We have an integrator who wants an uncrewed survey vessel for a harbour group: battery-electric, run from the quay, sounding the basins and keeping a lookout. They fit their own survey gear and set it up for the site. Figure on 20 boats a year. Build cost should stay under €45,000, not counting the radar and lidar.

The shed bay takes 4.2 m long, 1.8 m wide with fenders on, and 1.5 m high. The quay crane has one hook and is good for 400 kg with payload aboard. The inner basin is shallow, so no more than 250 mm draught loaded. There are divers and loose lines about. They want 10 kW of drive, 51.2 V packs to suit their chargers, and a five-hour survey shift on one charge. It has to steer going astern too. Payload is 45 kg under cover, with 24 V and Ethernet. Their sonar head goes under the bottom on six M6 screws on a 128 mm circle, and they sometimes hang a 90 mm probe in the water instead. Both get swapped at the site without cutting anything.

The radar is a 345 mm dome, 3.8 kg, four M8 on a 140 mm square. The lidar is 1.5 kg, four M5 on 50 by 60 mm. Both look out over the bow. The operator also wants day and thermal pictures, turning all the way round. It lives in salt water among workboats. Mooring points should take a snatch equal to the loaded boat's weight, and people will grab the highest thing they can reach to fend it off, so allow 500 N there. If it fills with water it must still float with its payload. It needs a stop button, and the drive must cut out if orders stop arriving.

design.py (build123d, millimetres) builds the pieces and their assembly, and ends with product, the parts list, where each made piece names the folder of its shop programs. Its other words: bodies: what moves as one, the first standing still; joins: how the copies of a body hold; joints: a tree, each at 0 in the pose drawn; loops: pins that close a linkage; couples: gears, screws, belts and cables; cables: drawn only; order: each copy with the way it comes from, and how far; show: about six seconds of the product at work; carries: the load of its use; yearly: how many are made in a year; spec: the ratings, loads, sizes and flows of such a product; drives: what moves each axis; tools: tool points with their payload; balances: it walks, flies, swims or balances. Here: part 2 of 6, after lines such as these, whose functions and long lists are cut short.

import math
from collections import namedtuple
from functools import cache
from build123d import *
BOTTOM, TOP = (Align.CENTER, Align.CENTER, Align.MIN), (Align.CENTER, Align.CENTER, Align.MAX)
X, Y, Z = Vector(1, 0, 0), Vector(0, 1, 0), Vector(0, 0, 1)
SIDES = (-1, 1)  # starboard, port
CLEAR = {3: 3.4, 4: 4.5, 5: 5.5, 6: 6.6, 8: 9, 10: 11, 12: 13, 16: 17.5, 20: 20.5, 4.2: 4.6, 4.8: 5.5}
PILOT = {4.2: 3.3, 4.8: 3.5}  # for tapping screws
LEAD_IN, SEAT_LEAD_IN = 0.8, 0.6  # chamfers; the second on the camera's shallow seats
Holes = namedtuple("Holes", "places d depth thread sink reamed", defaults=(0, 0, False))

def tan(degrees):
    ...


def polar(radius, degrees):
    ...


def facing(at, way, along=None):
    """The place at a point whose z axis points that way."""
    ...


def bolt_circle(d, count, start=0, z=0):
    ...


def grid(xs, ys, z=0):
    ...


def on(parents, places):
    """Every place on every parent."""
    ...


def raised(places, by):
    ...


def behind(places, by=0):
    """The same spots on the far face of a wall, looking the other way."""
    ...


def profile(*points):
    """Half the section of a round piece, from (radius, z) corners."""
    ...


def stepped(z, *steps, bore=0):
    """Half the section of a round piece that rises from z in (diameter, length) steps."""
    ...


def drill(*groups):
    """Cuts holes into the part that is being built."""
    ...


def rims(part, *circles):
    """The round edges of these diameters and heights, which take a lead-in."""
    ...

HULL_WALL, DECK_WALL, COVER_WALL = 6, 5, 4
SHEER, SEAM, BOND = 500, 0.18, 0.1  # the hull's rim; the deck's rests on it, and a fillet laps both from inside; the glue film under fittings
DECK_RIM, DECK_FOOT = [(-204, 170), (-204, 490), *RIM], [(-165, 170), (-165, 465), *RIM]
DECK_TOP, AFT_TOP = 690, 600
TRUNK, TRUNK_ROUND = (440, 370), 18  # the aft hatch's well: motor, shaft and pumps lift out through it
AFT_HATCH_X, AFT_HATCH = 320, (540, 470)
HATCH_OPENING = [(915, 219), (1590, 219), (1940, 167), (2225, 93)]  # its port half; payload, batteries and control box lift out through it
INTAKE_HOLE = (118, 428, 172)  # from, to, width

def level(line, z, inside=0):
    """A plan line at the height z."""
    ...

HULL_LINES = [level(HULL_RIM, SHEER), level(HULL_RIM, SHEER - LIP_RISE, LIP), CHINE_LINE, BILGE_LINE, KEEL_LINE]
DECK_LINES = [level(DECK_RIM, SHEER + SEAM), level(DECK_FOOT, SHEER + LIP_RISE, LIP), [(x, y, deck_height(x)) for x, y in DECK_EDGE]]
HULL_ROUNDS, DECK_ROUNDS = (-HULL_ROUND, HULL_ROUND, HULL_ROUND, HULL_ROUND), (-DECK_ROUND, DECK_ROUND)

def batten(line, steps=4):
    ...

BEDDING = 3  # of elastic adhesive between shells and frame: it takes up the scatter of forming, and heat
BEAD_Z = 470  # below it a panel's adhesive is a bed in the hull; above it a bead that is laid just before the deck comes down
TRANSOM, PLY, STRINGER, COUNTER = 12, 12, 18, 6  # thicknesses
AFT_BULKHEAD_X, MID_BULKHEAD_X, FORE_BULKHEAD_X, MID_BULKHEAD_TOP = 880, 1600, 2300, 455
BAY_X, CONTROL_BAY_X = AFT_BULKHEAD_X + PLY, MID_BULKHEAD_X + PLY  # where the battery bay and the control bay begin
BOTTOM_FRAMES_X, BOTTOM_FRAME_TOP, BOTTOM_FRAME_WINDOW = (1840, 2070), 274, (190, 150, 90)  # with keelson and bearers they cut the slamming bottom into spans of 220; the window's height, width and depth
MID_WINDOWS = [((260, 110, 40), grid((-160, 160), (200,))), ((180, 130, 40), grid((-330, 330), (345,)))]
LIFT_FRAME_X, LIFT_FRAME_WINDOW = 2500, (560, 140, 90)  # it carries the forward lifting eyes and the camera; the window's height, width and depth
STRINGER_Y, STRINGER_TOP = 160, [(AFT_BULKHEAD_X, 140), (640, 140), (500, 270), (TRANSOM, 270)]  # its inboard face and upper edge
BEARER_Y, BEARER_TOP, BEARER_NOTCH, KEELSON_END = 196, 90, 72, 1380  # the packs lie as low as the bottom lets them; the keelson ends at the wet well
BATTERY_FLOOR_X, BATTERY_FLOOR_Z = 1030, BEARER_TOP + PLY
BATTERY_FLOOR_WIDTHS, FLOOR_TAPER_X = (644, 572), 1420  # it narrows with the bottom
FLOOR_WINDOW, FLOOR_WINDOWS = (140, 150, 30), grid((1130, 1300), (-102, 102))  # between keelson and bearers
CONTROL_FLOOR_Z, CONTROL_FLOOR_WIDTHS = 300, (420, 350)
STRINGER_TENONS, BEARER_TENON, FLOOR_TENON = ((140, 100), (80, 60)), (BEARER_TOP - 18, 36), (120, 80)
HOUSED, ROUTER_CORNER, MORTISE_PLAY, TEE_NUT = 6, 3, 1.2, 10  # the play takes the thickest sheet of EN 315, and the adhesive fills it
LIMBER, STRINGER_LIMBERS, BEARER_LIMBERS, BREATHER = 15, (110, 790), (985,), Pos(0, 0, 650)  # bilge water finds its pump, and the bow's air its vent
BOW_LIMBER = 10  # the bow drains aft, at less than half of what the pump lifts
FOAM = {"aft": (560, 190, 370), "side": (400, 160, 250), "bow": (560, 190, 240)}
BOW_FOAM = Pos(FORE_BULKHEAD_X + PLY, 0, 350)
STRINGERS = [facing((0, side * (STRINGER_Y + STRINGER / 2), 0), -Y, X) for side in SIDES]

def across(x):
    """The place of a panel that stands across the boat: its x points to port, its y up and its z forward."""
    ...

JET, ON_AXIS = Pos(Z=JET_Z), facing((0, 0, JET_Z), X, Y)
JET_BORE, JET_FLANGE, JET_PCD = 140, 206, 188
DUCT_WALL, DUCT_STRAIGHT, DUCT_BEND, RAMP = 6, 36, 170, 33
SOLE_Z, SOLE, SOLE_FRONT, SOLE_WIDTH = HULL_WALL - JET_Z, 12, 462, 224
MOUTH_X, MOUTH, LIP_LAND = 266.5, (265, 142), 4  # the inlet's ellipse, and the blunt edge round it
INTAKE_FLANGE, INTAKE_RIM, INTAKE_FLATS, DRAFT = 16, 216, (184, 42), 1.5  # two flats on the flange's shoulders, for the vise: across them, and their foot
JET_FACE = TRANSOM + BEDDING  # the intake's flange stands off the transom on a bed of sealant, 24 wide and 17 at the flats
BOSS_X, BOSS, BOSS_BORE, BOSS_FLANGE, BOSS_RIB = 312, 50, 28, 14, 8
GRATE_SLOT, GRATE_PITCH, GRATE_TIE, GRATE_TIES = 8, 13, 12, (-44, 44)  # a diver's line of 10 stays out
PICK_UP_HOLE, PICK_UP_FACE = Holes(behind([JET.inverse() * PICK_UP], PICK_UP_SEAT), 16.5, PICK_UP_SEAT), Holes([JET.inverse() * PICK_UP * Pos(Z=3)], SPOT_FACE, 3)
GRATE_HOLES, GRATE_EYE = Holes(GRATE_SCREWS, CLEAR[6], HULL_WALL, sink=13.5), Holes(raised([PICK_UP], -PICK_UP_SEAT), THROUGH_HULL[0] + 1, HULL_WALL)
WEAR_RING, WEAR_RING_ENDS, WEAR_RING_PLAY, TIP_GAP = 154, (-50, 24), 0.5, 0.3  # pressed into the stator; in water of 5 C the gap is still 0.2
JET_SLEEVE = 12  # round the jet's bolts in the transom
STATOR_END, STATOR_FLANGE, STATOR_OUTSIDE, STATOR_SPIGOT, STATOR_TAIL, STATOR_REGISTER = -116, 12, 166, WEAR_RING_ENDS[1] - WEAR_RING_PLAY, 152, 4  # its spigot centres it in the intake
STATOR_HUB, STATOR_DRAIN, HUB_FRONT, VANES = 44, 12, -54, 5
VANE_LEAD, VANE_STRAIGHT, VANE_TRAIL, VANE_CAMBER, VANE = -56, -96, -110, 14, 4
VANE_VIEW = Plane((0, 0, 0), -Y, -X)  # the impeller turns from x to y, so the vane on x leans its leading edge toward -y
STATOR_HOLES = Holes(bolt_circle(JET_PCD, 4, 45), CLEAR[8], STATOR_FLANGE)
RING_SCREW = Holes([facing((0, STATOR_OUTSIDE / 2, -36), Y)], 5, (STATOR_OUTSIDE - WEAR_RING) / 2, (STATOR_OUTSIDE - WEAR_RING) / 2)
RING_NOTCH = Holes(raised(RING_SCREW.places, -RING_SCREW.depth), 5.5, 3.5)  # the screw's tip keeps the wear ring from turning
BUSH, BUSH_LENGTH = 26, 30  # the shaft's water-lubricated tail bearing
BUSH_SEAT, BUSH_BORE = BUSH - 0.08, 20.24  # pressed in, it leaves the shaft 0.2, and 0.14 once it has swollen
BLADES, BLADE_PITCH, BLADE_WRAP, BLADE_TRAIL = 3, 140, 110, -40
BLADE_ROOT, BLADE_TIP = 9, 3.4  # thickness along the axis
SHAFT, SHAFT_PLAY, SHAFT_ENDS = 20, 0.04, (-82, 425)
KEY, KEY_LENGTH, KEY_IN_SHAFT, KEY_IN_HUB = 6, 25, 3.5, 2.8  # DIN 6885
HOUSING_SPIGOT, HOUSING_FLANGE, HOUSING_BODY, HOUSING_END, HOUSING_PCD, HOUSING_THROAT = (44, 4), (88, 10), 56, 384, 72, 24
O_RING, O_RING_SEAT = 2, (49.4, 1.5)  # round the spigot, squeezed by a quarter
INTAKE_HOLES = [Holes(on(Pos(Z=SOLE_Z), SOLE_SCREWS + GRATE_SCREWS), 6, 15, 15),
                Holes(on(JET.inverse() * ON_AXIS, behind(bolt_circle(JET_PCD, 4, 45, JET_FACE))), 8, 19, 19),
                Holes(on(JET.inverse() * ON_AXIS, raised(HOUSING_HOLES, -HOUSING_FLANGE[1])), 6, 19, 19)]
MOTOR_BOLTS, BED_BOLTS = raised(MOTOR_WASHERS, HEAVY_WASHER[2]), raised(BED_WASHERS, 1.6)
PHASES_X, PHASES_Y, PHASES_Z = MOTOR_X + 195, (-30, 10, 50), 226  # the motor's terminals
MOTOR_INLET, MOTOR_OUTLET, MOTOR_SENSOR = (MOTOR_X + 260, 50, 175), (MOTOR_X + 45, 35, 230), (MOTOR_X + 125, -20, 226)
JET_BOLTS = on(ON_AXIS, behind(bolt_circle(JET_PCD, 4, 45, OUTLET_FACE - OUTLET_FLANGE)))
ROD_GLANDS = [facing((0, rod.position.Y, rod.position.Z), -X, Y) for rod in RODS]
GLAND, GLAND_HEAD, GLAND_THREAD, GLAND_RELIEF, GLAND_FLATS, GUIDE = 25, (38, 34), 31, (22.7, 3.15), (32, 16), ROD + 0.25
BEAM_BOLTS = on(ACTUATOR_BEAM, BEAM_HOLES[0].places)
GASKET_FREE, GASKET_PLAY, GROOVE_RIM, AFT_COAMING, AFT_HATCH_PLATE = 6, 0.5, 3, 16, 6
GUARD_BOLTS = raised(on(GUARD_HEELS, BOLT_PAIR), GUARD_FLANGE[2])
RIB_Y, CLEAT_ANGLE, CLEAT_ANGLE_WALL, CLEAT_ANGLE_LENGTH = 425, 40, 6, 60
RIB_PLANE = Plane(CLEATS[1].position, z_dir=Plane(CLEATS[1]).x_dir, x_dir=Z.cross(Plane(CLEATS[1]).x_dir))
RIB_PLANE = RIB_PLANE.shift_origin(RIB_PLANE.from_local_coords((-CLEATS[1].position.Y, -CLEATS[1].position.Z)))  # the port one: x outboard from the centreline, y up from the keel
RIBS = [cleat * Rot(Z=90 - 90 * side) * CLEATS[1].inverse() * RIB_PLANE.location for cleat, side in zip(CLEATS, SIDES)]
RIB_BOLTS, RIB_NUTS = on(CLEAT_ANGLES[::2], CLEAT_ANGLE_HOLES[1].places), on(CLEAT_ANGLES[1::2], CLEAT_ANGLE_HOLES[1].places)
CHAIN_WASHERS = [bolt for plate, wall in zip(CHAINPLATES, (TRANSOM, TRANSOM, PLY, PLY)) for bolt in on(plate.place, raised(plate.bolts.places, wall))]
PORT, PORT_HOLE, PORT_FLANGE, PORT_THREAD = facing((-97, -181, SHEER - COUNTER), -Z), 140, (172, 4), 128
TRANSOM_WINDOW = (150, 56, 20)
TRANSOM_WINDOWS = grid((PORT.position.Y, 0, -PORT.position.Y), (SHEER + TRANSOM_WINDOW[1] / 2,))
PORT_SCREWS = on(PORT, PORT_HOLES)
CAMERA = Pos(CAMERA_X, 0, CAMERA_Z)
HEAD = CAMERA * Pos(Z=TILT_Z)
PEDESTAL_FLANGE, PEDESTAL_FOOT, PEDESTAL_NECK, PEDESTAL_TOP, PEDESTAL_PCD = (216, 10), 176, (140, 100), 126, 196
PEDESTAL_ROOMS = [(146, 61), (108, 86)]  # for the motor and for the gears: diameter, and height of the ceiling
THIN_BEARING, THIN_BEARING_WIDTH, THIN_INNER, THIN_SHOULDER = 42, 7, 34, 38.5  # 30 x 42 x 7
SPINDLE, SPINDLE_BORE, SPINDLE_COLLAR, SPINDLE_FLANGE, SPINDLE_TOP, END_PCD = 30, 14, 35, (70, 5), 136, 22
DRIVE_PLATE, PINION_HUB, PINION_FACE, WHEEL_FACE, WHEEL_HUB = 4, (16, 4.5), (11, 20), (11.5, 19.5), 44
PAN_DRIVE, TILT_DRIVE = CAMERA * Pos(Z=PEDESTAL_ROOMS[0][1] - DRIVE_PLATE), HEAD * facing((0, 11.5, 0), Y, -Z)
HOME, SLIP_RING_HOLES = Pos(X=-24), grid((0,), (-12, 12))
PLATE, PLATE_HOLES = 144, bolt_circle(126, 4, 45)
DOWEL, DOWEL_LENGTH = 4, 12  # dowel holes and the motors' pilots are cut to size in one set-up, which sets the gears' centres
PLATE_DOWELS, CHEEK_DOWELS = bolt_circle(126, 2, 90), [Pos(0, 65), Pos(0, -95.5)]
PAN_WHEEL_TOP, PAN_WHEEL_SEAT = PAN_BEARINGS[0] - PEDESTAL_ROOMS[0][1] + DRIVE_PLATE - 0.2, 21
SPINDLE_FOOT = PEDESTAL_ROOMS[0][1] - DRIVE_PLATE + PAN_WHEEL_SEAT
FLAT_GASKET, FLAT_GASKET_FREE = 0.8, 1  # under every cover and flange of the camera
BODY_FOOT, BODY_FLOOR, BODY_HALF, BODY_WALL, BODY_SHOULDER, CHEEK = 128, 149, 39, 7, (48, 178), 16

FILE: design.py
BODY_RADIUS, BODY_SIDE = PEDESTAL_NECK[0] / 2, BODY_HALF - FLAT_GASKET
CHEEK_HOLES = [Pos(side * x, y) for side in SIDES for x, y in ((42, -91), (61, -25), (32, 53))]
CHEEK_SINKS, CHEEK_CLEARANCE = Holes(raised(CHEEK_HOLES, CHEEK), 9, CHEEK / 2), Holes(behind(CHEEK_HOLES), CLEAR[4.2], CHEEK)
CHEEKS = [HEAD * facing((0, side * BODY_HALF, 0), Y * side, -X * side) for side in SIDES]
CHEEK_POCKET = (92, 58, 12, -54)
DOWEL_SEAT = 7  # a cheek's upper dowel is pressed that deep into the cheek, its lower one into the body
CHEEK_DOWEL_HOLE = Holes(behind(CHEEK_DOWELS[:1]), DOWEL, DOWEL_SEAT, reamed=True)
BODY_DOWEL_HOLES = Holes(raised(on(on(CAMERA.inverse(), CHEEKS), CHEEK_DOWELS), -FLAT_GASKET), DOWEL, DOWEL_SEAT, reamed=True)
TILT_WHEEL_TOP, TILT_SHAFT_END = BODY_HALF - 11.5 - 0.4, 60
TILT_COLLAR_END = 11.5 + WHEEL_FACE[0]
POD_ENDS, POD_HIGH, POD_SIDES, POD_ROUND, POD_WALL, POD_BACK = (-72, 132), 132, (58, 134), 20, 3, 8
POD_HUB, POD_FRONT, WINDOW, APERTURE, WINDOW_Y = (44, 56, 68), 6, (60, 3), 52, 97
PODS = [HEAD * Rot(X=180), HEAD]
POD_BOSS, POD_HOLES = 15, [facing((x, POD_SIDES[1], side * z), Y) for x, z in ((POD_ENDS[0] + 8, 42), (-2, 58), (60, 58), (POD_ENDS[1] - 10, 42)) for side in SIDES]
# The hood lands on a lip and on collars round its screws; within them it squeezes soft foam by a third on the pod's rim
POD_LIP, POD_COLLAR, POD_RIM, HOOD_GASKET, HOOD_GASKET_FREE = 1.5, 8, (7, 4), 2, 3
BLOCK_X = 70
BLOCK_HOLES = [facing((BLOCK_X, 71, z), Y) for z in (-38, 38)]
HOOD_TOP, HOOD_SIDE, HOOD_SKIRT, HOOD_ROUND, HOOD_ENDS = 71, 150, -53, 22, ((-88, 156), (-77, 140))  # its ends at the top and at the skirt
PEDESTAL_SLOPE = (PEDESTAL_FOOT - PEDESTAL_NECK[0]) / 2 / (PEDESTAL_NECK[1] - PEDESTAL_FLANGE[1])
SOCKET = facing((PEDESTAL_SLOPE * (44 - PEDESTAL_FLANGE[1]) - PEDESTAL_FOOT / 2, 0, 44), (-1, 0, PEDESTAL_SLOPE))
PEDESTAL_HOLES = [Holes(bolt_circle(PEDESTAL_PCD, 4, 45, PEDESTAL_FLANGE[1]), CLEAR[6], PEDESTAL_FLANGE[1]), Holes(behind(raised(PLATE_HOLES, PEDESTAL_ROOMS[0][1])), 4, 13, 10),
                  Holes([SOCKET], 16, 14, 14), Holes(behind(raised(PLATE_DOWELS, PEDESTAL_ROOMS[0][1])), DOWEL, DOWEL_LENGTH - DRIVE_PLATE, reamed=True)]
SPINDLE_HOLES = [Holes(behind(bolt_circle(END_PCD, 4, 45, SPINDLE_FOOT)), 3, 12, 9), Holes(behind(bolt_circle(54, 4, 45, SPINDLE_TOP - SPINDLE_FLANGE[1])), CLEAR[4.2], SPINDLE_FLANGE[1])]
TILT_SHAFT_HOLES = [Holes(bolt_circle(END_PCD, 4, 45, TILT_SHAFT_END) + behind(bolt_circle(END_PCD, 4, 45, -TILT_SHAFT_END)), 3, 12, 9),
                    Holes([facing((-THIN_INNER / 2, 0, -14), -X)], 12, THIN_INNER / 2)]
TILT_SHAFT, TILT_FLAT = HEAD * facing((0, 0, 0), Y, -Z), (14, 34.5, 8)  # from the axis, middle, length
MAGNET_POCKET = Holes(behind(raised([HOME], WHEEL_FACE[0])), 6.1, 3)
PAN_WHEEL_HOLES = [Holes(behind(bolt_circle(END_PCD, 4, 45, WHEEL_FACE[0])), CLEAR[3], PAN_WHEEL_SEAT - WHEEL_FACE[0])]
TILT_WHEEL_SCREW = Holes([facing((WHEEL_HUB / 2, 0, TILT_FLAT[1] - 11.5), X)], 4, 9, 9)
PINION_SCREW = Holes([facing((PINION_HUB[0] / 2, 0, 7.75), X)], 3, 6, 6)
SLIP_RING_TAPS = Holes(behind(SLIP_RING_HOLES), 3, DRIVE_PLATE, DRIVE_PLATE)
DRIVERS = [PAN_DRIVE * Pos(-12, 38) * Rot(X=180), CAMERA * Pos(16, -21, BODY_FLOOR)]
VIDEO_ENCODER = CAMERA * facing((-27, -BODY_HALF - CHEEK_POCKET[2], 175), Y, X)  # in the starboard cheek's pocket: the aluminium sheds its heat
CAMERA_AERIAL = HEAD * facing((-BODY_RADIUS, -14, -6), -X, Z)


# ================================================================ batteries, switchgear, pumps and control box
PACK, PACK_ROUND, PACK_X, PACK_Y, CRADLE, CRADLE_PLAY = (520, 205, 222), 12, 1316, 183, (564, 608), 0.3  # the cradle's length, and its width forward
PACK_Z = BATTERY_FLOOR_Z
PACK_TOP = PACK_Z + PACK[2]
PACKS, PACK_POLES, PACK_PLUG = [Pos(PACK_X, side * PACK_Y, PACK_Z) for side in SIDES], grid((-216,), (-88, 88), PACK[2]), Pos(-176, 0, PACK[2])
TIE_RODS, TIE_ROD, PACK_BAR = grid((1215, 1400), (-305, 305)), 272, (20, 20, 640)
PACK_BARS = [facing((rod.position.X, 0, PACK_TOP + PACK_BAR[1] / 2), Z, Y) for rod in TIE_RODS[::2]]
PACK_BAR_HOLES = Holes(on(PACK_BARS[0].inverse(), raised(TIE_RODS[:2], PACK_TOP + PACK_BAR[1])), CLEAR[8], PACK_BAR[1])
# The payload's tray is bolted to the bars and reaches aft over the packs' poles; it has a fence, four M8 nuts and slots for two lashing straps
TRAY, TRAY_X, TRAY_Z, TRAY_FENCE, TRAY_SLOT = (520, 420), 1328, PACK_TOP + PACK_BAR[1], 26, (40, 10)
TRAY_PLACE = Pos(TRAY_X, 0, TRAY_Z)
TRAY_WASHERS = grid([bar.position.X for bar in PACK_BARS], [side * (TRAY[1] - TRAY_FENCE) / 2 for side in SIDES], TRAY_Z + 2 * PLY)
TRAY_TAPS = Holes(on(PACK_BARS[0].inverse(), raised(TRAY_WASHERS[:2], -2 * PLY)), 8, PACK_BAR[1], PACK_BAR[1])
TRAY_NUTS, TRAY_SLOTS = behind(on(TRAY_PLACE, grid((-80, 100), (-100, 100)))), grid((-70, 130), (-165, 165))
BAR_WASHERS = raised(TIE_RODS, PACK_TOP + PACK_BAR[1])
TIE_NUTS = raised(BAR_WASHERS, 1.6)
# The wet well stands between the packs and ends 115 above the loaded waterline. A probe hangs in it; a sonar head is bolted under the hull to the six inserts of its foot,
# in place of the flush blank. Their lead comes up through the lid's gland and the tray
WELL, WELL_TUBE, WELL_WALL, WELL_TOP, WELL_HOLE, WELL_DRAIN = Pos(X=1500), 110, 3.2, 320, 148, 10
WELL_FOOT, WELL_COAMING, WELL_BORE, WELL_GLAND, TRAY_WAY = (196, 18), (156, 18), WELL_TUBE + 0.4, 32, 60
WELL_FOOT_Z, WELL_EDGES = HULL_WALL + BOND, (0, (WELL_COAMING[0] - WELL_BORE) / 2)
WELL_SCREWS, WELL_LID_HOLES = behind(bolt_circle(128, 6, 30)), bolt_circle(WELL_COAMING[0] - WELL_EDGES[1], 6)
WELL_LID_TOP, WELL_BLANK_HOLES = WELL * Pos(Z=WELL_TOP + AFT_HATCH_PLATE), Holes(WELL_SCREWS, CLEAR[6], HULL_WALL, sink=13.5)
# Units that are screwed to a panel: size (x, y, height), the holes in its ears, its studs and barbs
Unit = namedtuple("Unit", "size ears studs", defaults=((),))
UNIT_EAR, POWER_Z, RETURN_Z, LUG = 4, 280, PACK_TOP + 10, 52
FUSE, CONTACTOR, BRANCH_FUSES = (facing((BAY_X, y, z), X, Y) for y, z in ((160, POWER_Z), (-45, POWER_Z), (40, 590)))
CONTROLLER, BATTERY_FUSES = facing((AFT_BULKHEAD_X, 0, 320), -X, -Y), facing((FORE_BULKHEAD_X, 190, 540), -X, -Y)
COOLING_PUMP = facing((TRANSOM, -101, 370), X, Y)  # with its strainer above the water, just inside the aft hatch
CONTROLLER_LUG, CONTROLLER_POLES_Y, BARB_X = 80, -75, AFT_BULKHEAD_X - 35
UNITS = {"fuse": Unit((100, 40, 42), grid((0,), (-28, 28)), [((x, 0, LUG + 8), Z, 10, 20) for x in (-35, 35)]),
         "branch fuses": Unit((80, 40, 42), grid((0,), (-28, 28)), [((x, 0, LUG + 4), Z, 6, 16) for x in (-30, -10, 10, 30)]),
         "battery fuses": Unit((100, 40, 42), grid((0,), (-28, 28)), [((x, 0, LUG + 4), Z, 6, 16) for x in (-36, -12, 12, 36)]),
         "contactor": Unit((62, 62, 42), grid((0,), (-39, 39)), [((x, 0, LUG + 8), Z, 10, 20) for x in (-18, 18)]),
         "controller": Unit((210, 130, 70), grid((-90, 90), (-73, 73)),
                            [((-y, z - 320, CONTROLLER_LUG + 8), Z, 10, 20) for y, z in ((CONTROLLER_POLES_Y, POWER_Z), (CONTROLLER_POLES_Y, RETURN_Z), *((y, POWER_Z) for y in PHASES_Y))]
                            + [((x, -87, 35), -Y, 10, 24) for x in (-50, 50)]),
         "cooling pump": Unit((130, 70, 70), grid((0,), (-43, 43)), [((x, 0, 90), Z, 10, 22) for x in (-42, 42)]),
         "converter": Unit((110, 60, 35), grid((-61, 61), (0,))), "radio": Unit((70, 60, 25), grid((-41, 41), (0,))),
         "navigation unit": Unit((70, 60, 30), grid((-41, 41), (0,))), "computer": Unit((140, 130, 55), grid((-76, 76), (-45, 45))),
         "network switch": Unit((130, 40, 45), grid((-71, 71), (0,)))}
BULKHEAD_UNITS = {"fuse": FUSE, "branch fuses": BRANCH_FUSES, "contactor": CONTACTOR, "controller": CONTROLLER, "battery fuses": BATTERY_FUSES}
BULKHEAD_SCREWS = [screw for name, at in BULKHEAD_UNITS.items() for screw in on(at, raised(UNITS[name].ears, UNIT_EAR))]
PUMP_SCREWS, WATER_GLANDS = on(COOLING_PUMP, raised(UNITS["cooling pump"].ears, UNIT_EAR)), [facing((AFT_BULKHEAD_X, y, 70), -X) for y in (-117, -72)]
POWER_GLANDS, HOSE_GLAND = [facing((AFT_BULKHEAD_X, y, z), -X) for y, z in ((-140, POWER_Z), (-PACK_Y - PACK_POLES[1].position.Y, RETURN_Z))], facing((AFT_BULKHEAD_X, 140, 464), -X)
BILGE_PUMPS, BILGE_OUTLET, BILGE_PUMP = [Pos(x, y, HULL_WALL + BOND) for x, y in ((290, 136), (962, 127))], (45, 0, 86), (130, 44, 62)  # each under a hatch
COOLING_FITTING, BILGE_FITTINGS = facing((0, MOTOR_OUTLET[1], 330), -X, Y), [facing((0, 140, z), -X, Y) for z in (395, 464)]
DRAIN_PLUG, HOSE_TAIL = facing((0, 130, 45), -X, Y), 60
TRANSOM_FITTINGS = BILGE_FITTINGS + [COOLING_FITTING, DRAIN_PLUG]
SOUNDER, SOUNDER_WAY = Pos(1720, 0, HULL_WALL + BOND), Pos(2090, -26)
BOX, BOX_X, BOX_WALL, BOX_LID = (380, 300, 170), 1850, 4, 20
CONTROL_BOX = Pos(BOX_X, 0, CONTROL_FLOOR_Z)
BOX_FEET, BOX_POSTS, BOX_BOSSES = grid((-150, 150), (-160, 160)), grid((-179, 179), (-139, 139), BOX[2]), grid((-165, 165), (-122, 122), 14)
BOX_SCREWS = on(CONTROL_BOX, raised(BOX_FEET, UNIT_EAR))
# The cooling water first passes a cold plate under the box; blocks lead the heat of computer and converter down to it
COLD_PLATE, COLD_PLATE_PLACE, COLD_BARBS, HEAT_BRIDGE = (240, 200, 8), Pos(1855, -25, CONTROL_FLOOR_Z), grid((-95,), (-92, -47), -30), (100, 56, 10)
HEAT_BRIDGES = [Pos(x, y, CONTROL_FLOOR_Z + BOX_WALL) for x, y in ((1932, 15), (1932, 75), (1762, -98))]
CHASSIS, CHASSIS_Z = (346, 260, 3), CONTROL_FLOOR_Z + 14
UNITS_Z = CHASSIS_Z + CHASSIS[2]
BOX_UNITS = {"converter": Pos(1762, -98, UNITS_Z), "radio": Pos(1879, -98, UNITS_Z), "navigation unit": Pos(1975, -92, UNITS_Z), "computer": Pos(1932, 52, UNITS_Z),
             "network switch": Pos(1932, -37, UNITS_Z)}
UNIT_HOLES = [hole for name, at in BOX_UNITS.items() for hole in on(at, UNITS[name].ears)]
BOARD, BOARD_HOLES, STANDOFF = (130, 190, 1.6), grid((-60, 60), (-90, 90)) + grid((-46, 46), (3,)), 10
BOARD_PLACE = Pos(1775, 33, UNITS_Z + STANDOFF)
STANDOFFS = on(BOARD_PLACE, raised(BOARD_HOLES, -STANDOFF))
CHASSIS_TAPS = Holes(on(Pos(-BOX_X, 0, -CHASSIS_Z), UNIT_HOLES + STANDOFFS), 3, CHASSIS[2], CHASSIS[2])
TERMINALS = {  # on the board: x, y, ways
    "cooling pump": (-58, -75, 2), "reverse actuator": (-58, -49, 5), "stop button": (-58, -23, 2), "charge pilot": (-58, -10, 2), "steering actuator": (-58, 25, 5), "contactor": (-58, 60, 2),
    "battery": (58, -74, 2), "converter": (58, -58, 2), "computer supply": (58, -42, 2), "sensor supply": (58, -26, 2), "camera motors": (58, -10, 2), "computer link": (58, 66, 3)}
WIRE_Z, TRANSIT, TRANSIT_Y, TRANSIT_PITCH, TRANSIT_EARS = 425, (96, 18), 64, 13, grid((0,), (-25, 25))
TRANSITS = [facing((x, side * TRANSIT_Y, WIRE_Z), X * way, Y) for x, way in ((BAY_X, 1), (BOX_X - BOX[0] / 2, -1)) for side in SIDES] + [facing((BOX_X + BOX[0] / 2, 0, WIRE_Z), X, Y)]
PAYLOAD_SOCKET = facing((MID_BULKHEAD_X, TRANSIT_Y + 2 * TRANSIT_PITCH, WIRE_Z), -X)
SMALL_PACK, SMALL_PACK_PLACE = (140, 150, 180), Pos(2205, 0, CONTROL_FLOOR_Z)
SMALL_CRADLE, STRAP, STRAP_BEND, STRAP_WIDTH, STRAP_FOOT = (180, 250), 2, 2, 40, 34
STRAP_PLACE = SMALL_PACK_PLACE * Pos(-35, 0, PLY) * across(0)
STRAP_HALF = [(SMALL_PACK[1] / 2 + 3, SMALL_PACK[2] - PLY + STRAP / 2), (SMALL_PACK[1] / 2 + 3, STRAP / 2), (SMALL_PACK[1] / 2 + 3 + STRAP_FOOT, STRAP / 2)]
STRAP_LINE = [(-x, y) for x, y in STRAP_HALF[::-1]] + STRAP_HALF
STRAP_HOLES = Holes([facing((side * (STRAP_HALF[-1][0] - 12), STRAP, 0), Y) for side in SIDES], CLEAR[4.8], STRAP)
STRAP_SCREWS = on(STRAP_PLACE, STRAP_HOLES.places)


# ================================================================ standard parts
CAP_HEADS = {3: (5.5, 2.5), 4: (7, 3), 5: (8.5, 4), 6: (10, 5), 8: (13, 6), 10: (16, 8)}  # ISO 4762: head, key
SHOULDER_SCREWS = {6: (5, 9.5, 10, 4.5, 3), 8: (6, 11, 13, 5.5, 4), 10: (8, 13, 16, 7, 5)}  # ISO 7379: thread and its length, head and its height, key
LOCK_NUTS, WASHERS = {8: (13, 9.2), 10: (16, 11.4), 16: (24, 19.6)}, {8: (8.4, 16, 1.6), 10: (10.5, 20, 2)}  # ISO 7040, ISO 7089


# ---------------------------------------------------------------- pieces: hull
def fair(points):
    """The port half of a smooth curve that crosses the centreline square."""
    return Edge.make_spline(points, [Y * points[1].Y, Y * -points[-2].Y], parameters=list(range(len(points))), scale=False)


def plan(line, z=0, inside=0):
    """The face within a plan line."""
    half = fair([p for p, _ in batten(level(line, z, inside))])
    return Face(Wire([half, half.mirror(Plane.XZ)]))


def seams(lines, rounds, inset=0):
    """Where the panels between the lines end and their roundings begin, inset from the outside. The first line is the open rim; the last one bounds a face that is flat across."""
    runs = [batten(line) for line in lines]
    up = 1 if lines[-1][0][2] > lines[0][0][2] else -1
    along = [j for j, (_, way) in enumerate(runs[-1]) if way.X > 0.1]
    out = [[] for _ in range(3 * len(lines) - 2)]
    for j, rib in enumerate(zip(*runs)):
        slopes = [b[0] - a[0] for a, b in zip(rib, rib[1:])]
        last = runs[-1][min(max(j, along[0]), along[-1])][1].cross(Y).normalized() * up
        normal = lambda i, k: slopes[k].cross(rib[i][1]).normalized() * up if k < len(slopes) else last
        rim = rib[0][0] - normal(0, 0) * inset
        points = [rim + slopes[0] * ((rib[0][0].Z - rim.Z) / slopes[0].Z)]
        for i, radius in enumerate(rounds, 1):
            a, b = normal(i, i - 1), normal(i, i)
            centre = rib[i][0] - (a + b) * (radius / (1 + a.dot(b)))
            points += [centre + n * (radius - inset) for n in (a, (a + b).normalized(), b)]
        for seam, p in zip(out, points):
            seam.append(p)
    return out


def panels(lines, rounds, inset=0):
    """The faces that are lofted through the lines, and the flat face within the rim."""
    edges = [fair(points) for points in seams(lines, rounds, inset)]
    wires, port = [Wire([e]) for e in edges], []
    for k in range(0, len(wires) - 1, 3):
        port += Shell.make_loft(wires[k:k + 2], ruled=True).faces() + Shell.make_loft(wires[k + 1:k + 4]).faces()
    across = edges[-1].mirror(Plane.XZ)
    cap = Face(Wire([edges[-1], across])) if len({round(p[2], 3) for p in lines[-1]}) == 1 else Face.make_surface_from_curves(edges[-1], across)
    return [cap, *port, *(f.mirror(Plane.XZ) for f in port)], Face(Wire([edges[0], edges[0].mirror(Plane.XZ)]))


def skin(lines, rounds, inset=0):
    faces, base = panels(lines, rounds, inset)
    return Solid(Shell([*faces, base]))


def hollow(outside, inside, z):
    """The wall between two solids that stand on the plane z, open there."""
    lying = lambda solid: [f for f in solid.faces().filter_by(Plane.XY) if abs(f.center().Z - z) < 0.01]
    faces = [f for solid in (outside, inside) for f in solid.faces() - lying(solid)]
    return Solid(Shell(faces + (Compound(lying(outside)) - lying(inside)).faces()))


@cache
def hull_form(inset):
    """The hull as a solid: its outside, or with inset its plug."""
    return skin(HULL_LINES, HULL_ROUNDS, inset)


def well(inset):
    """The room in the aft hatch's trunk, drafted 5 degrees and open below."""
    with BuildPart() as trunk:
        for z in (AFT_TOP + 10, SHEER - 60):
            grow = inset - (AFT_TOP - z) * tan(5)
            with BuildSketch(Plane.XY.offset(z)):
                with Locations((AFT_HATCH_X, 0)):
                    RectangleRounded(TRUNK[0] + 2 * grow, TRUNK[1] + 2 * grow, 50 + grow)
        loft()
    return trunk.part


@cache
def deck_form(inset):
    with BuildPart() as form:
        add(skin(DECK_LINES, DECK_ROUNDS, inset))
        add(well(inset), mode=Mode.SUBTRACT)
        fillet([e for e in form.edges(Select.LAST) if abs(e.center().Z - AFT_TOP + inset) < 0.1 and e.length < TRUNK[0]], TRUNK_ROUND - inset)
    return form.part


def intake_hole(grow=0):
    with BuildSketch() as hole:
        with Locations(((INTAKE_HOLE[0] + INTAKE_HOLE[1]) / 2, 0)):
            RectangleRounded(INTAKE_HOLE[1] - INTAKE_HOLE[0] + 2 * grow, INTAKE_HOLE[2] + 2 * grow, 20 + grow)
    return hole.sketch


def hatch_opening(grow=0):
    with BuildSketch() as opening:
        Polygon(*((x, -y) for x, y in HATCH_OPENING), *HATCH_OPENING[::-1], align=None)
        fillet(opening.vertices(), 40)
        if grow:
            offset(amount=grow)
    return opening.sketch


# ---------------------------------------------------------------- pieces: frame of marine plywood
@cache
def ribs(part, inset):
    return seams(*{"hull": (HULL_LINES, HULL_ROUNDS), "deck": (DECK_LINES, DECK_ROUNDS)}[part], inset)


def station(part, inset, x, panel=Plane.YZ):
    """(y, z) of the start, middle and end of each rounding at a station, from the rim on; x counts from the panel's plane."""
    out, origin, normal = [], panel.origin, panel.z_dir
    for seam in ribs(part, inset)[1:]:
        ahead = [(p - origin).dot(normal) - x for p in seam]
        k = next(k for k in range(len(seam) - 1) if ahead[k] <= 0 < ahead[k + 1])
        out.append(tuple(panel.to_local_coords(seam[k] + (seam[k + 1] - seam[k]) * (ahead[k] / (ahead[k] - ahead[k + 1]))))[:2])
    return out


def bottom_height(x, y, gap=BEDDING):
    """Height of the hull's inside, between keel pad and bilge knuckle."""
    (y1, z1), (y0, z0) = station("hull", HULL_WALL + gap, x)[-4:-2]
    return max(z0 + (z1 - z0) * (abs(y) - y0) / (y1 - y0), HULL_WALL + gap)


def board_foot(ends, y):
    """The lower corners of a fore-and-aft board whose inboard face lies at y."""
    return [(x, math.ceil(bottom_height(x, y + STRINGER))) for x in ends]


def frame(x, top=None, gap=BEDDING, panel=Plane.YZ):
    """The outline that fits into hull and deck at a station, inside the fillet of their seam."""
    hull, deck = station("hull", HULL_WALL + gap, x, panel)[::-1], station("deck", DECK_WALL + gap, x, panel)
    (y0, z0), (y1, z1) = hull[8:10]
    with BuildSketch() as outline:
        with BuildLine():
            Line((0, hull[0][1]), hull[0])
            for k in (0, 3, 6):
                ThreePointArc(*hull[k:k + 3])
            for k in (2, 5):
                Line(*hull[k:k + 2])
            if top:
                Polyline(hull[8], (y0 + (y1 - y0) * (top - z0) / (z1 - z0), top), (0, top), (0, hull[0][1]))
            else:
                Polyline(*hull[8:10], *deck[2:4])
                ThreePointArc(*deck[3:])
                Polyline(deck[-1], (0, deck[-1][1]), (0, hull[0][1]))
        make_face()
        mirror(about=Plane.YZ)
    return outline.sketch


def mortises(y, tenon):
    """For the tenons of a pair of fore-and-aft boards whose inboard faces lie at y."""
    with BuildSketch() as pair:
        with Locations(*((side * (y + STRINGER / 2), tenon[0]) for side in SIDES)):
            RectangleRounded(STRINGER + MORTISE_PLAY, tenon[1] + 4 * ROUTER_CORNER, ROUTER_CORNER)
    return pair.sketch


def floor_mortises():
    with BuildSketch() as pair:
        with Locations(*((side * FLOOR_TENON[0], CONTROL_FLOOR_Z - PLY / 2) for side in SIDES)):
            RectangleRounded(FLOOR_TENON[1] + 4 * ROUTER_CORNER, PLY + MORTISE_PLAY, ROUTER_CORNER)
    return pair.sketch


def tenoned(corners, tenons):
    """A board's outline with tenons (x of the shoulder, length, middle, width)."""
    with BuildSketch() as board:
        Polygon(*corners, align=None)
        for x, length, middle, width in tenons:
            with Locations((x + length / 2, middle)):
                Rectangle(abs(length), width)
        roots = [Vector(x, middle + side * width / 2) for x, _, middle, width in tenons for side in SIDES]
        fillet([v for v in board.vertices() if any((Vector(v) - root).length < 0.01 for root in roots)], ROUTER_CORNER)
    return board.sketch


def transit_slots():
    with BuildSketch() as pair:
        with Locations(*((side * TRANSIT_Y, WIRE_Z) for side in SIDES)):
            SlotOverall(TRANSIT[0] + 1, TRANSIT[1] + 1)
    return pair.sketch


def through(place, thickness, places, d):
    """Holes through a panel at the place, under things that are placed in the boat."""
    return Holes([Pos(*tuple((place.inverse() * p).position)[:2], thickness) for p in places], d, thickness)


def limbers(xs, foot):
    """Half-round notches in the foot of a fore-and-aft board."""
    (x0, z0), (x1, z1) = foot
    return Holes([Pos(x, z0 + (z1 - z0) * (x - x0) / (x1 - x0) - 1, STRINGER / 2) for x in xs], 2 * LIMBER, STRINGER)


def make_transom():
    """Solid plate of the hull's material; the jet's bolts bear on sleeves."""
    panel = across(0)
    with BuildPart() as transom:
        with BuildSketch():
            add(frame(0))
            with Locations(*TRANSOM_WINDOWS):
                RectangleRounded(*TRANSOM_WINDOW, mode=Mode.SUBTRACT)
        extrude(amount=TRANSOM)
        extrude(Pos(Z=TRANSOM) * mortises(STRINGER_Y, STRINGER_TENONS[0]), HOUSED + 0.5, dir=-Z, mode=Mode.SUBTRACT)
        drill(through(panel, TRANSOM, [ON_AXIS], STATOR_OUTSIDE + 1), through(panel, TRANSOM, JET_BOLTS, JET_SLEEVE + 0.2), through(panel, TRANSOM, GUARD_BOLTS + CHAIN_WASHERS[:6], CLEAR[8]),
              through(panel, TRANSOM, TRANSOM_FITTINGS, CLEAR[20]), through(panel, TRANSOM, ROD_GLANDS, GLAND + 0.5), through(panel, TRANSOM, PUMP_SCREWS, PILOT[4.8])._replace(depth=TRANSOM - 2.5))
    return transom.part


def make_aft_bulkhead():
    panel = across(AFT_BULKHEAD_X)
    with BuildPart() as bulkhead:
        extrude(frame(BAY_X), PLY, dir=Z)
        for opening in (mortises(STRINGER_Y, STRINGER_TENONS[1]), mortises(BEARER_Y, BEARER_TENON), mortises(-STRINGER / 2, BEARER_TENON), transit_slots()):
            extrude(opening, PLY, dir=Z, mode=Mode.SUBTRACT)
        drill(through(panel, PLY, BULKHEAD_SCREWS[:-2] + on(TRANSITS[:2], TRANSIT_EARS), PILOT[4.8]),
              through(panel, PLY, POWER_GLANDS + WATER_GLANDS, 25.2), through(panel, PLY, [HOSE_GLAND], 32.2))
    return bulkhead.part


def make_mid_bulkhead():
    """The bearers' tenons lie in notches of its foot."""
    panel = across(MID_BULKHEAD_X)
    with BuildPart() as bulkhead:
        with BuildSketch():
            add(frame(CONTROL_BAY_X, MID_BULKHEAD_TOP))
            add([mortises(BEARER_Y, (BEARER_NOTCH / 2, BEARER_NOTCH)), floor_mortises()], mode=Mode.SUBTRACT)
            for size, places in MID_WINDOWS:
                with Locations(*places):
                    RectangleRounded(*size, mode=Mode.SUBTRACT)
        extrude(amount=PLY)
        drill(Holes(grid((-45, 45), (HULL_WALL + BEDDING,), PLY), 2 * LIMBER, PLY), through(panel, PLY, WATER_GLANDS, 18), through(panel, PLY, [PAYLOAD_SOCKET], CLEAR[20]))
    return bulkhead.part


def make_fore_bulkhead():
    panel = across(FORE_BULKHEAD_X)
    with BuildPart() as bulkhead:
        extrude(frame(FORE_BULKHEAD_X + PLY), PLY, dir=Z)
        extrude(floor_mortises(), PLY, dir=Z, mode=Mode.SUBTRACT)
        drill(through(panel, PLY, [BREATHER], 10), through(panel, PLY, BULKHEAD_SCREWS[-2:], PILOT[4.8]), Holes([Pos(0, HULL_WALL + BEDDING, PLY)], 2 * BOW_LIMBER, PLY))
    return bulkhead.part


def bottom_frame(x):
    height, wide, deep = BOTTOM_FRAME_WINDOW
    with BuildPart() as floor:
        with BuildSketch():
            add(frame(x + PLY, BOTTOM_FRAME_TOP))
            with Locations((0, height)):
                SlotOverall(2 * wide, deep, mode=Mode.SUBTRACT)
        extrude(amount=PLY)
        drill(Holes([Pos(0, HULL_WALL + BEDDING, PLY)], 2 * LIMBER, PLY))
    return floor.part


def make_aft_bottom_frame():
    return bottom_frame(BOTTOM_FRAMES_X[0])


def make_fore_bottom_frame():
    return bottom_frame(BOTTOM_FRAMES_X[1])


def make_lift_frame():
    _, wide, high = FOAM["bow"]
    with BuildPart() as ring:
        with BuildSketch():
            add(frame(LIFT_FRAME_X + PLY))
            with Locations((0, BOW_FOAM.position.Z)):
                RectangleRounded(wide + 2 * BOND, high + 4 * ROUTER_CORNER, ROUTER_CORNER, mode=Mode.SUBTRACT)
            with Locations((0, LIFT_FRAME_WINDOW[0])):
                SlotOverall(*LIFT_FRAME_WINDOW[1:], mode=Mode.SUBTRACT)
        extrude(amount=PLY)
        drill(through(across(LIFT_FRAME_X), PLY, CHAIN_WASHERS[6:], CLEAR[8]), Holes([Pos(0, HULL_WALL + BEDDING, PLY)], 2 * BOW_LIMBER, PLY))
    return ring.part


def frame_bond(x, thickness=PLY, top=None, cut_at=None, keep=None):
    """The adhesive between a panel's edge and the shells, or its part in the hull or under the deck; its fillets are left off"""
    with BuildPart() as bond:
        loft([Pos(Z=z) * frame(x + z, top, BOND) for z in (0, thickness)], ruled=True)
        extrude(frame(x + thickness if cut_at is None else cut_at, top), thickness, dir=Z, mode=Mode.SUBTRACT)
        if keep:
            split(bisect_by=Plane((0, BEAD_Z, 0), z_dir=Y), keep=keep)
    return bond.part


def make_transom_bond():
    return frame_bond(0, TRANSOM, cut_at=0, keep=Keep.BOTTOM)


def make_transom_bead():
    return frame_bond(0, TRANSOM, cut_at=0, keep=Keep.TOP)


def make_aft_bulkhead_bead():
    return frame_bond(AFT_BULKHEAD_X, keep=Keep.TOP)


def make_aft_bulkhead_bond():
    """With the beads under stringers, bearers and keelson."""
    panel, boards = across(AFT_BULKHEAD_X).inverse(), [((TRANSOM + BOND, AFT_BULKHEAD_X), STRINGER_Y, SIDES), ((BAY_X, MID_BULKHEAD_X - BOND), BEARER_Y, SIDES), ((BAY_X, KEELSON_END), -STRINGER / 2, (1,))]
    with BuildPart() as bond:
        add(frame_bond(AFT_BULKHEAD_X, keep=Keep.BOTTOM))
        for ends, y, sides in boards:
            (x0, z0), (x1, z1) = board_foot(ends, y)
            for side in sides:
                sections = [[(x, side * (y + a), z or bottom_height(x, y + a, 1.5 * BOND)) for a, z in ((0, 0), (STRINGER, 0), (STRINGER, top), (0, top))]
                            for k in range(13) for x, top in [(x0 + (x1 - x0) * k / 12, z0 + (z1 - z0) * k / 12)]]
                add(panel * Solid.make_loft([Wire.make_polygon(corners) for corners in sections], ruled=True))
    return bond.part


def make_mid_bulkhead_bond():
    return frame_bond(MID_BULKHEAD_X, top=MID_BULKHEAD_TOP)


def make_fore_bulkhead_bond():
    return frame_bond(FORE_BULKHEAD_X, keep=Keep.BOTTOM)


def make_fore_bulkhead_bead():
    return frame_bond(FORE_BULKHEAD_X, keep=Keep.TOP)


def make_aft_frame_bond():
    return frame_bond(BOTTOM_FRAMES_X[0], top=BOTTOM_FRAME_TOP)


def make_fore_frame_bond():
    return frame_bond(BOTTOM_FRAMES_X[1], top=BOTTOM_FRAME_TOP)


def make_lift_frame_bond():
    return frame_bond(LIFT_FRAME_X, keep=Keep.BOTTOM)


def make_lift_frame_bead():
    return frame_bond(LIFT_FRAME_X, keep=Keep.TOP)


def rib_outline(z=STRINGER / 2, gap=BEDDING):
    with BuildSketch() as outline:
        add(frame(z, gap=gap, panel=RIB_PLANE))
        split(bisect_by=Plane.YZ.offset(RIB_Y))
    return outline.sketch


def make_cleat_rib():
    with BuildPart() as rib:
        extrude(rib_outline(), STRINGER / 2, both=True)
        drill(Holes(raised(through(RIBS[1], STRINGER, RIB_BOLTS[2:], CLEAR[8]).places, -STRINGER / 2), CLEAR[8], STRINGER))
    return rib.part


@cache
def make_port_rib_bond():
    with BuildPart() as bond:
        loft([Pos(Z=z) * rib_outline(z, 0) for z in (-STRINGER / 2, STRINGER / 2)], ruled=True)
        extrude(rib_outline(), STRINGER, both=True, mode=Mode.SUBTRACT)
    return bond.part


def make_starboard_rib_bond():
    with BuildPart() as bond:
        add(mirror(make_port_rib_bond(), Plane.XY, mode=Mode.PRIVATE))
    return bond.part


def make_seam_bond():
    """The fillet that fills the flare of both rims from the transom forward, and laps each shell by 30 or more."""
    lines = ribs("hull", HULL_WALL + BOND)[:4] + ribs("deck", DECK_WALL + BOND)[3::-1]
    wires = [Wire([fair(points).split(Plane.YZ.offset(TRANSOM + BOND))]) for points in lines]
    port = [face for run in ((0, 1), (1, 2, 3), (3, 4), (4, 5, 6), (6, 7), (7, 0)) for face in Shell.make_loft([wires[k] for k in run], ruled=len(run) == 2).faces()]
    port.append(Face(Wire([e for face in port for e in face.edges() if e.length < 100 and e.center().X < AFT_BULKHEAD_X])))
    with BuildPart() as bond:
        add(Solid(Shell(port + [face.mirror(Plane.XZ) for face in port])))
    return bond.part

def make_stringer():
    foot = board_foot((TRANSOM, AFT_BULKHEAD_X), STRINGER_Y)
    middle = STRINGERS[0] * Pos(Z=-STRINGER / 2)
    with BuildPart() as stringer:
        extrude(tenoned(foot + STRINGER_TOP, [(TRANSOM, -HOUSED, *STRINGER_TENONS[0]), (AFT_BULKHEAD_X, PLY, *STRINGER_TENONS[1])]), STRINGER / 2, both=True)
        for screws, d in ((BED_BOLTS[:3], CLEAR[8]), (BEAM_BOLTS[:2], TEE_NUT)):
            drill(Holes(raised(through(middle, STRINGER, screws, d).places, -STRINGER / 2), d, STRINGER))
        drill(limbers(STRINGER_LIMBERS, foot), Holes(grid((130, 310), (150,), STRINGER / 2), 130, STRINGER))
    return stringer.part


def bearer(y, end, *tenons):
    foot = board_foot((BAY_X, end), y)
    with BuildPart() as board:
        extrude(tenoned([*foot, (end, BEARER_TOP), (BAY_X, BEARER_TOP)], [(BAY_X, -PLY, *BEARER_TENON), *tenons]), STRINGER / 2, both=True)
        drill(limbers(BEARER_LIMBERS, foot))
    return board.part


def make_bearer():
    (_, low), = board_foot((MID_BULKHEAD_X,), BEARER_Y)
    return bearer(BEARER_Y, MID_BULKHEAD_X, (MID_BULKHEAD_X, PLY, (low + BEARER_NOTCH) / 2, BEARER_NOTCH - low))


def make_keelson():
    return bearer(-STRINGER / 2, KEELSON_END)


def battery_plan(aft, fore, width):
    """From its ends and its width forward."""
    port = [(aft, BATTERY_FLOOR_WIDTHS[0] / 2), (FLOOR_TAPER_X, BATTERY_FLOOR_WIDTHS[0] / 2), (fore, width / 2)]
    with BuildSketch() as outline:
        Polygon(*((x, -y) for x, y in port), *port[::-1], align=None)
    return outline.sketch


def make_battery_floor():
    with BuildPart() as floor:
        with BuildSketch():
            add(battery_plan(BATTERY_FLOOR_X, MID_BULKHEAD_X, BATTERY_FLOOR_WIDTHS[1]))
            with Locations(*FLOOR_WINDOWS):
                RectangleRounded(*FLOOR_WINDOW, mode=Mode.SUBTRACT)
            with Locations(WELL):
                RectangleRounded(FLOOR_WINDOW[0], 2 * FLOOR_WINDOWS[1].position.Y + FLOOR_WINDOW[1], FLOOR_WINDOW[2], mode=Mode.SUBTRACT)
        extrude(amount=PLY)
        drill(through(Pos(), PLY, TIE_RODS, TEE_NUT))
    return floor.part


def make_control_floor():
    aft, fore = (width / 2 for width in CONTROL_FLOOR_WIDTHS)
    corners = [(CONTROL_BAY_X, -aft), (FORE_BULKHEAD_X, -fore), (FORE_BULKHEAD_X, fore), (CONTROL_BAY_X, aft)]
    tenons = [(x, length, side * FLOOR_TENON[0], FLOOR_TENON[1]) for x, length in ((CONTROL_BAY_X, -PLY), (FORE_BULKHEAD_X, PLY)) for side in SIDES]
    with BuildPart() as floor:
        extrude(tenoned(corners, tenons), PLY)
        with BuildSketch():
            with Locations(tuple(COLD_PLATE_PLACE.position)[:2]):
                RectangleRounded(COLD_PLATE[0] + 6, COLD_PLATE[1] + 6, 6)
        extrude(amount=PLY, mode=Mode.SUBTRACT)
        drill(through(Pos(), PLY, BOX_SCREWS + STRAP_SCREWS, PILOT[4.8]), through(Pos(), PLY, [SOUNDER_WAY], 20))
    return floor.part


def make_counter():
    """Closes the underside of the deck's overhang."""
    with BuildPart() as counter:
        extrude(plan(DECK_RIM, inside=0.5), COUNTER, dir=Z)
        split(bisect_by=Plane.YZ.offset(-BOND), keep=Keep.BOTTOM)
        drill(through(Pos(), COUNTER, [PORT], PORT_HOLE), through(Pos(), COUNTER, PORT_SCREWS, PILOT[4.2]))
    return counter.part


def foam_block(size):
    with BuildPart() as block:
        Box(*size, align=(Align.MIN, Align.CENTER, Align.CENTER))
    return block.part


def make_aft_foam():
    return foam_block(FOAM["aft"])


def make_side_foam():
    return foam_block(FOAM["side"])


def make_bow_foam():
    return foam_block(FOAM["bow"])


# ---------------------------------------------------------------- pieces: waterjet and its motor
def duct(d, start):
    """The intake's bend as a solid, from the transom down through the bottom."""
    with BuildPart() as bend:
        with BuildLine(Plane.XZ):
            straight = Line((start, 0), (DUCT_STRAIGHT, 0))
            forward, up = polar(DUCT_BEND, 90 - RAMP)
            turn = TangentArc(straight @ 1, (DUCT_STRAIGHT + forward, up - DUCT_BEND), tangent=X)
            Line(turn @ 1, turn @ 1 + (turn % 1) * 400)
        with BuildSketch(Plane.YZ.offset(start)):
            Circle(d / 2)
        sweep()
    return bend.part


def waterway(start=JET_FACE, below=0):
    """The room inside the intake, with the shaft's tunnel."""
    with BuildPart() as room:
        add(duct(JET_BORE, start))
        split(bisect_by=Plane.XY.offset(SOLE_Z + LIP_LAND))
        with BuildSketch(Plane.XY.offset(SOLE_Z + LIP_LAND)):
            with Locations((MOUTH_X, 0)):
                Ellipse(MOUTH[0] / 2, MOUTH[1] / 2)
        extrude(amount=-LIP_LAND - below)
        with Locations(facing((150, 0, 0), X)):
            Cylinder(BOSS_BORE / 2, BOSS_X + below - 150, align=BOTTOM)
    return room.part


def intake_flange(x):
    flat, foot = INTAKE_FLATS[0] / 2, INTAKE_FLATS[1]
    with BuildSketch(Plane.YZ.offset(x)) as outline:
        Circle(INTAKE_RIM / 2)
        Polygon((-40, SOLE_Z), (40, SOLE_Z), (70, -70), (-70, -70), align=None)
        for side in SIDES:
            Polygon((side * flat, foot), (side * (flat + foot), 0), (side * flat, INTAKE_RIM), align=None, mode=Mode.SUBTRACT)
    return outline.sketch


def intake_body():
    """The intake's outside, with draft from the parting on the centreline."""
    half, rim = SOLE_WIDTH / 2, INTAKE_RIM / 2
    with BuildPart() as flange:
        extrude(intake_flange(JET_FACE), 2 * INTAKE_FLANGE, dir=X)
        with BuildSketch():
            edge = JET_FACE + INTAKE_FLANGE - DRAFT
            Polygon((0, -half), (edge, -half), (edge + half * tan(DRAFT), 0), (edge, half), (0, half), align=None)
        extrude(amount=2 * rim, both=True, mode=Mode.INTERSECT)
    with BuildPart() as sole:
        with BuildSketch(Plane.YZ.offset(JET_FACE)):
            Polygon((-half, SOLE_Z), (half, SOLE_Z), (half, SOLE_Z + SOLE), (0, SOLE_Z + SOLE + half * tan(DRAFT)), (-half, SOLE_Z + SOLE), align=None)
        extrude(amount=SOLE_FRONT)
        with BuildSketch() as outline:
            Polygon((0, -half), (SOLE_FRONT - half * tan(DRAFT), -half), (SOLE_FRONT, 0), (SOLE_FRONT - half * tan(DRAFT), half), (0, half), align=None)
            fillet(outline.vertices().group_by(Axis.X)[1], 30)
        extrude(amount=2 * rim, both=True, mode=Mode.INTERSECT)
    with BuildPart() as body:
        add(duct(JET_BORE + 2 * DUCT_WALL, JET_FACE))
        split(bisect_by=Plane.XY.offset(SOLE_Z + LIP_LAND))
        add([flange.part, sole.part])
        with BuildSketch():
            back = BOSS_X - BOSS_FLANGE
            Polygon((170, 0), (BOSS_X, 0), (BOSS_X, HOUSING_FLANGE[0] / 2), (back, HOUSING_FLANGE[0] / 2), (back - 6, BOSS / 2), (170, BOSS / 2), align=None)
        revolve(axis=Axis.X)
        with BuildSketch(Plane.XZ):
            Polygon((200, 0), (200, -70), (BOSS_X - 4, -70), (BOSS_X - 4, 0), align=None)
        extrude(amount=BOSS_RIB / 2, both=True)
    return body.part


def make_intake():
    with BuildPart() as intake:
        add(intake_body())
        add(waterway(), mode=Mode.SUBTRACT)
        boss = [facing((BOSS_X, 0, 0), X)]
        drill(Holes([facing((JET_FACE, 0, 0), -X)], STATOR_OUTSIDE, WEAR_RING_ENDS[1] - JET_FACE), Holes(boss, HOUSING_SPIGOT[0], HOUSING_SPIGOT[1] + 1), Holes(boss, *O_RING_SEAT),
              PICK_UP_HOLE, PICK_UP_FACE, *INTAKE_HOLES)
    return intake.part


def make_intake_bed():
    """Sealant between the transom and the intake's flange; the sleeves keep its thickness."""
    with BuildPart() as bed:
        extrude(intake_flange(TRANSOM), BEDDING, dir=X)
        drill(Holes([facing((JET_FACE, 0, 0), X)], STATOR_OUTSIDE + 1, BEDDING), Holes(behind(INTAKE_HOLES[1].places), JET_SLEEVE, BEDDING))
    return bed.part


def make_grate():
    with BuildSketch() as slots:
        for k in range(-4, 5):
            with Locations((0, k * GRATE_PITCH)):
                SlotOverall(round(MOUTH[0] * math.sqrt(1 - (2 * (abs(k) * GRATE_PITCH + 6) / MOUTH[1]) ** 2)), GRATE_SLOT)
        with Locations(*grid(GRATE_TIES, (0,))):
            Rectangle(GRATE_TIE, MOUTH[1], mode=Mode.SUBTRACT)
    with BuildPart() as grate:
        with BuildSketch():
            add(intake_hole(-1))
            add(Pos(X=MOUTH_X) * slots.sketch, mode=Mode.SUBTRACT)
        extrude(amount=HULL_WALL)
        drill(GRATE_HOLES, GRATE_EYE)
    return grate.part


def make_wear_ring():
    with BuildPart() as ring:
        revolve(stepped(WEAR_RING_ENDS[0], (WEAR_RING + 0.08, STATOR_SPIGOT - WEAR_RING_ENDS[0]), bore=JET_BORE + 2 * TIP_GAP), Axis.Z)
        chamfer(ring.edges().filter_by(GeomType.CIRCLE).group_by(SortBy.RADIUS)[-1], 0.8)
        drill(RING_NOTCH)
    return ring.part


def make_jet_sleeve():
    return sleeve(CLEAR[8], JET_SLEEVE, JET_FACE)


def vane_section():
    """Across a vane, from its leading edge, which meets the impeller's swirl, to its straight tail."""
    with BuildSketch(VANE_VIEW) as section:
        with BuildLine():
            Polyline((-VANE / 2, VANE_STRAIGHT), (-VANE / 2, VANE_TRAIL), (VANE / 2, VANE_TRAIL), (VANE / 2, VANE_STRAIGHT))
            TangentArc((VANE / 2, VANE_STRAIGHT), (VANE_CAMBER, VANE_LEAD - VANE), tangent=(0, 1))
            Polyline((VANE_CAMBER, VANE_LEAD - VANE), (VANE_CAMBER, VANE_LEAD), (VANE_CAMBER - VANE / 2, VANE_LEAD))
            TangentArc((-VANE / 2, VANE_STRAIGHT), (VANE_CAMBER - VANE / 2, VANE_LEAD), tangent=(0, 1))
        make_face()
    return section.sketch


def stator_casting(stock=0):
    """With stock on the faces that fit."""
    bore, seat, outside, tail = JET_BORE / 2, WEAR_RING / 2 - stock, STATOR_OUTSIDE / 2, STATOR_TAIL / 2 - 0.03 + stock
    aft, fore, shoulder, spigot = STATOR_END - stock, STATOR_SPIGOT + stock, WEAR_RING_ENDS[0] + stock, outside - 0.06 + stock
    with BuildPart() as casting:
        revolve(profile((bore, aft), (tail, aft), (tail, -70 + 2.4 * stock), (outside, HUB_FRONT), (outside, -STATOR_FLANGE), (JET_FLANGE / 2, -STATOR_FLANGE), (JET_FLANGE / 2, stock),
                        (spigot, stock), (spigot, fore - 1), (spigot - 1, fore), (seat + 1, fore), (seat, fore - 1), (seat, shoulder), (bore, shoulder)), Axis.Z)
        for k in range(VANES):
            add(extrude(vane_section(), bore + 1, dir=X, mode=Mode.PRIVATE), rotation=(0, 0, 360 * k / VANES))
        revolve(profile((0, STATOR_END + 2), (12, STATOR_END + 2), (STATOR_HUB / 2, VANE_STRAIGHT), (STATOR_HUB / 2, HUB_FRONT), (0, HUB_FRONT)), Axis.Z)
    return casting.part


def make_stator():
    with BuildPart() as stator:
        add(stator_casting())
        revolve(stepped(STATOR_END, (STATOR_DRAIN, HUB_FRONT - BUSH_LENGTH - 6 - STATOR_END), (BUSH - 4, 6), (BUSH_SEAT, BUSH_LENGTH)), Axis.Z, mode=Mode.SUBTRACT)
        chamfer(rims(stator, (BUSH_SEAT, HUB_FRONT)), LEAD_IN)
        drill(STATOR_HOLES, RING_SCREW._replace(depth=RING_SCREW.depth + 1, thread=RING_SCREW.depth + 1))
    return stator.part


def blade(down_to=None):
    """A blade that screws the water aft, thin at both edges; with down_to, what lies under its middle surface."""
    sections = []
    for angle in range(0, BLADE_WRAP + 1, 10):
        z, full = BLADE_TRAIL + BLADE_PITCH * angle / 360, 0.6 + 0.4 * math.sin(math.pi * angle / BLADE_WRAP)
        root, tip = BLADE_ROOT * full / 2, BLADE_TIP * full / 2
        corners = [(12, z - root), (72, z - tip), (72, z + tip), (12, z + root)] if down_to is None else [(11, down_to), (73, down_to), (73, z), (11, z)]
        sections.append(Wire.make_polygon([(*polar(r, angle), h) for r, h in corners]))
    return Solid.make_loft(sections)


def keyway(z, length):
    with BuildPart() as way:
        with Locations((0, 0, z)):
            Box(SHAFT / 2 + KEY_IN_HUB, KEY, length, align=(Align.MIN, Align.CENTER, Align.MIN))
    return way.part
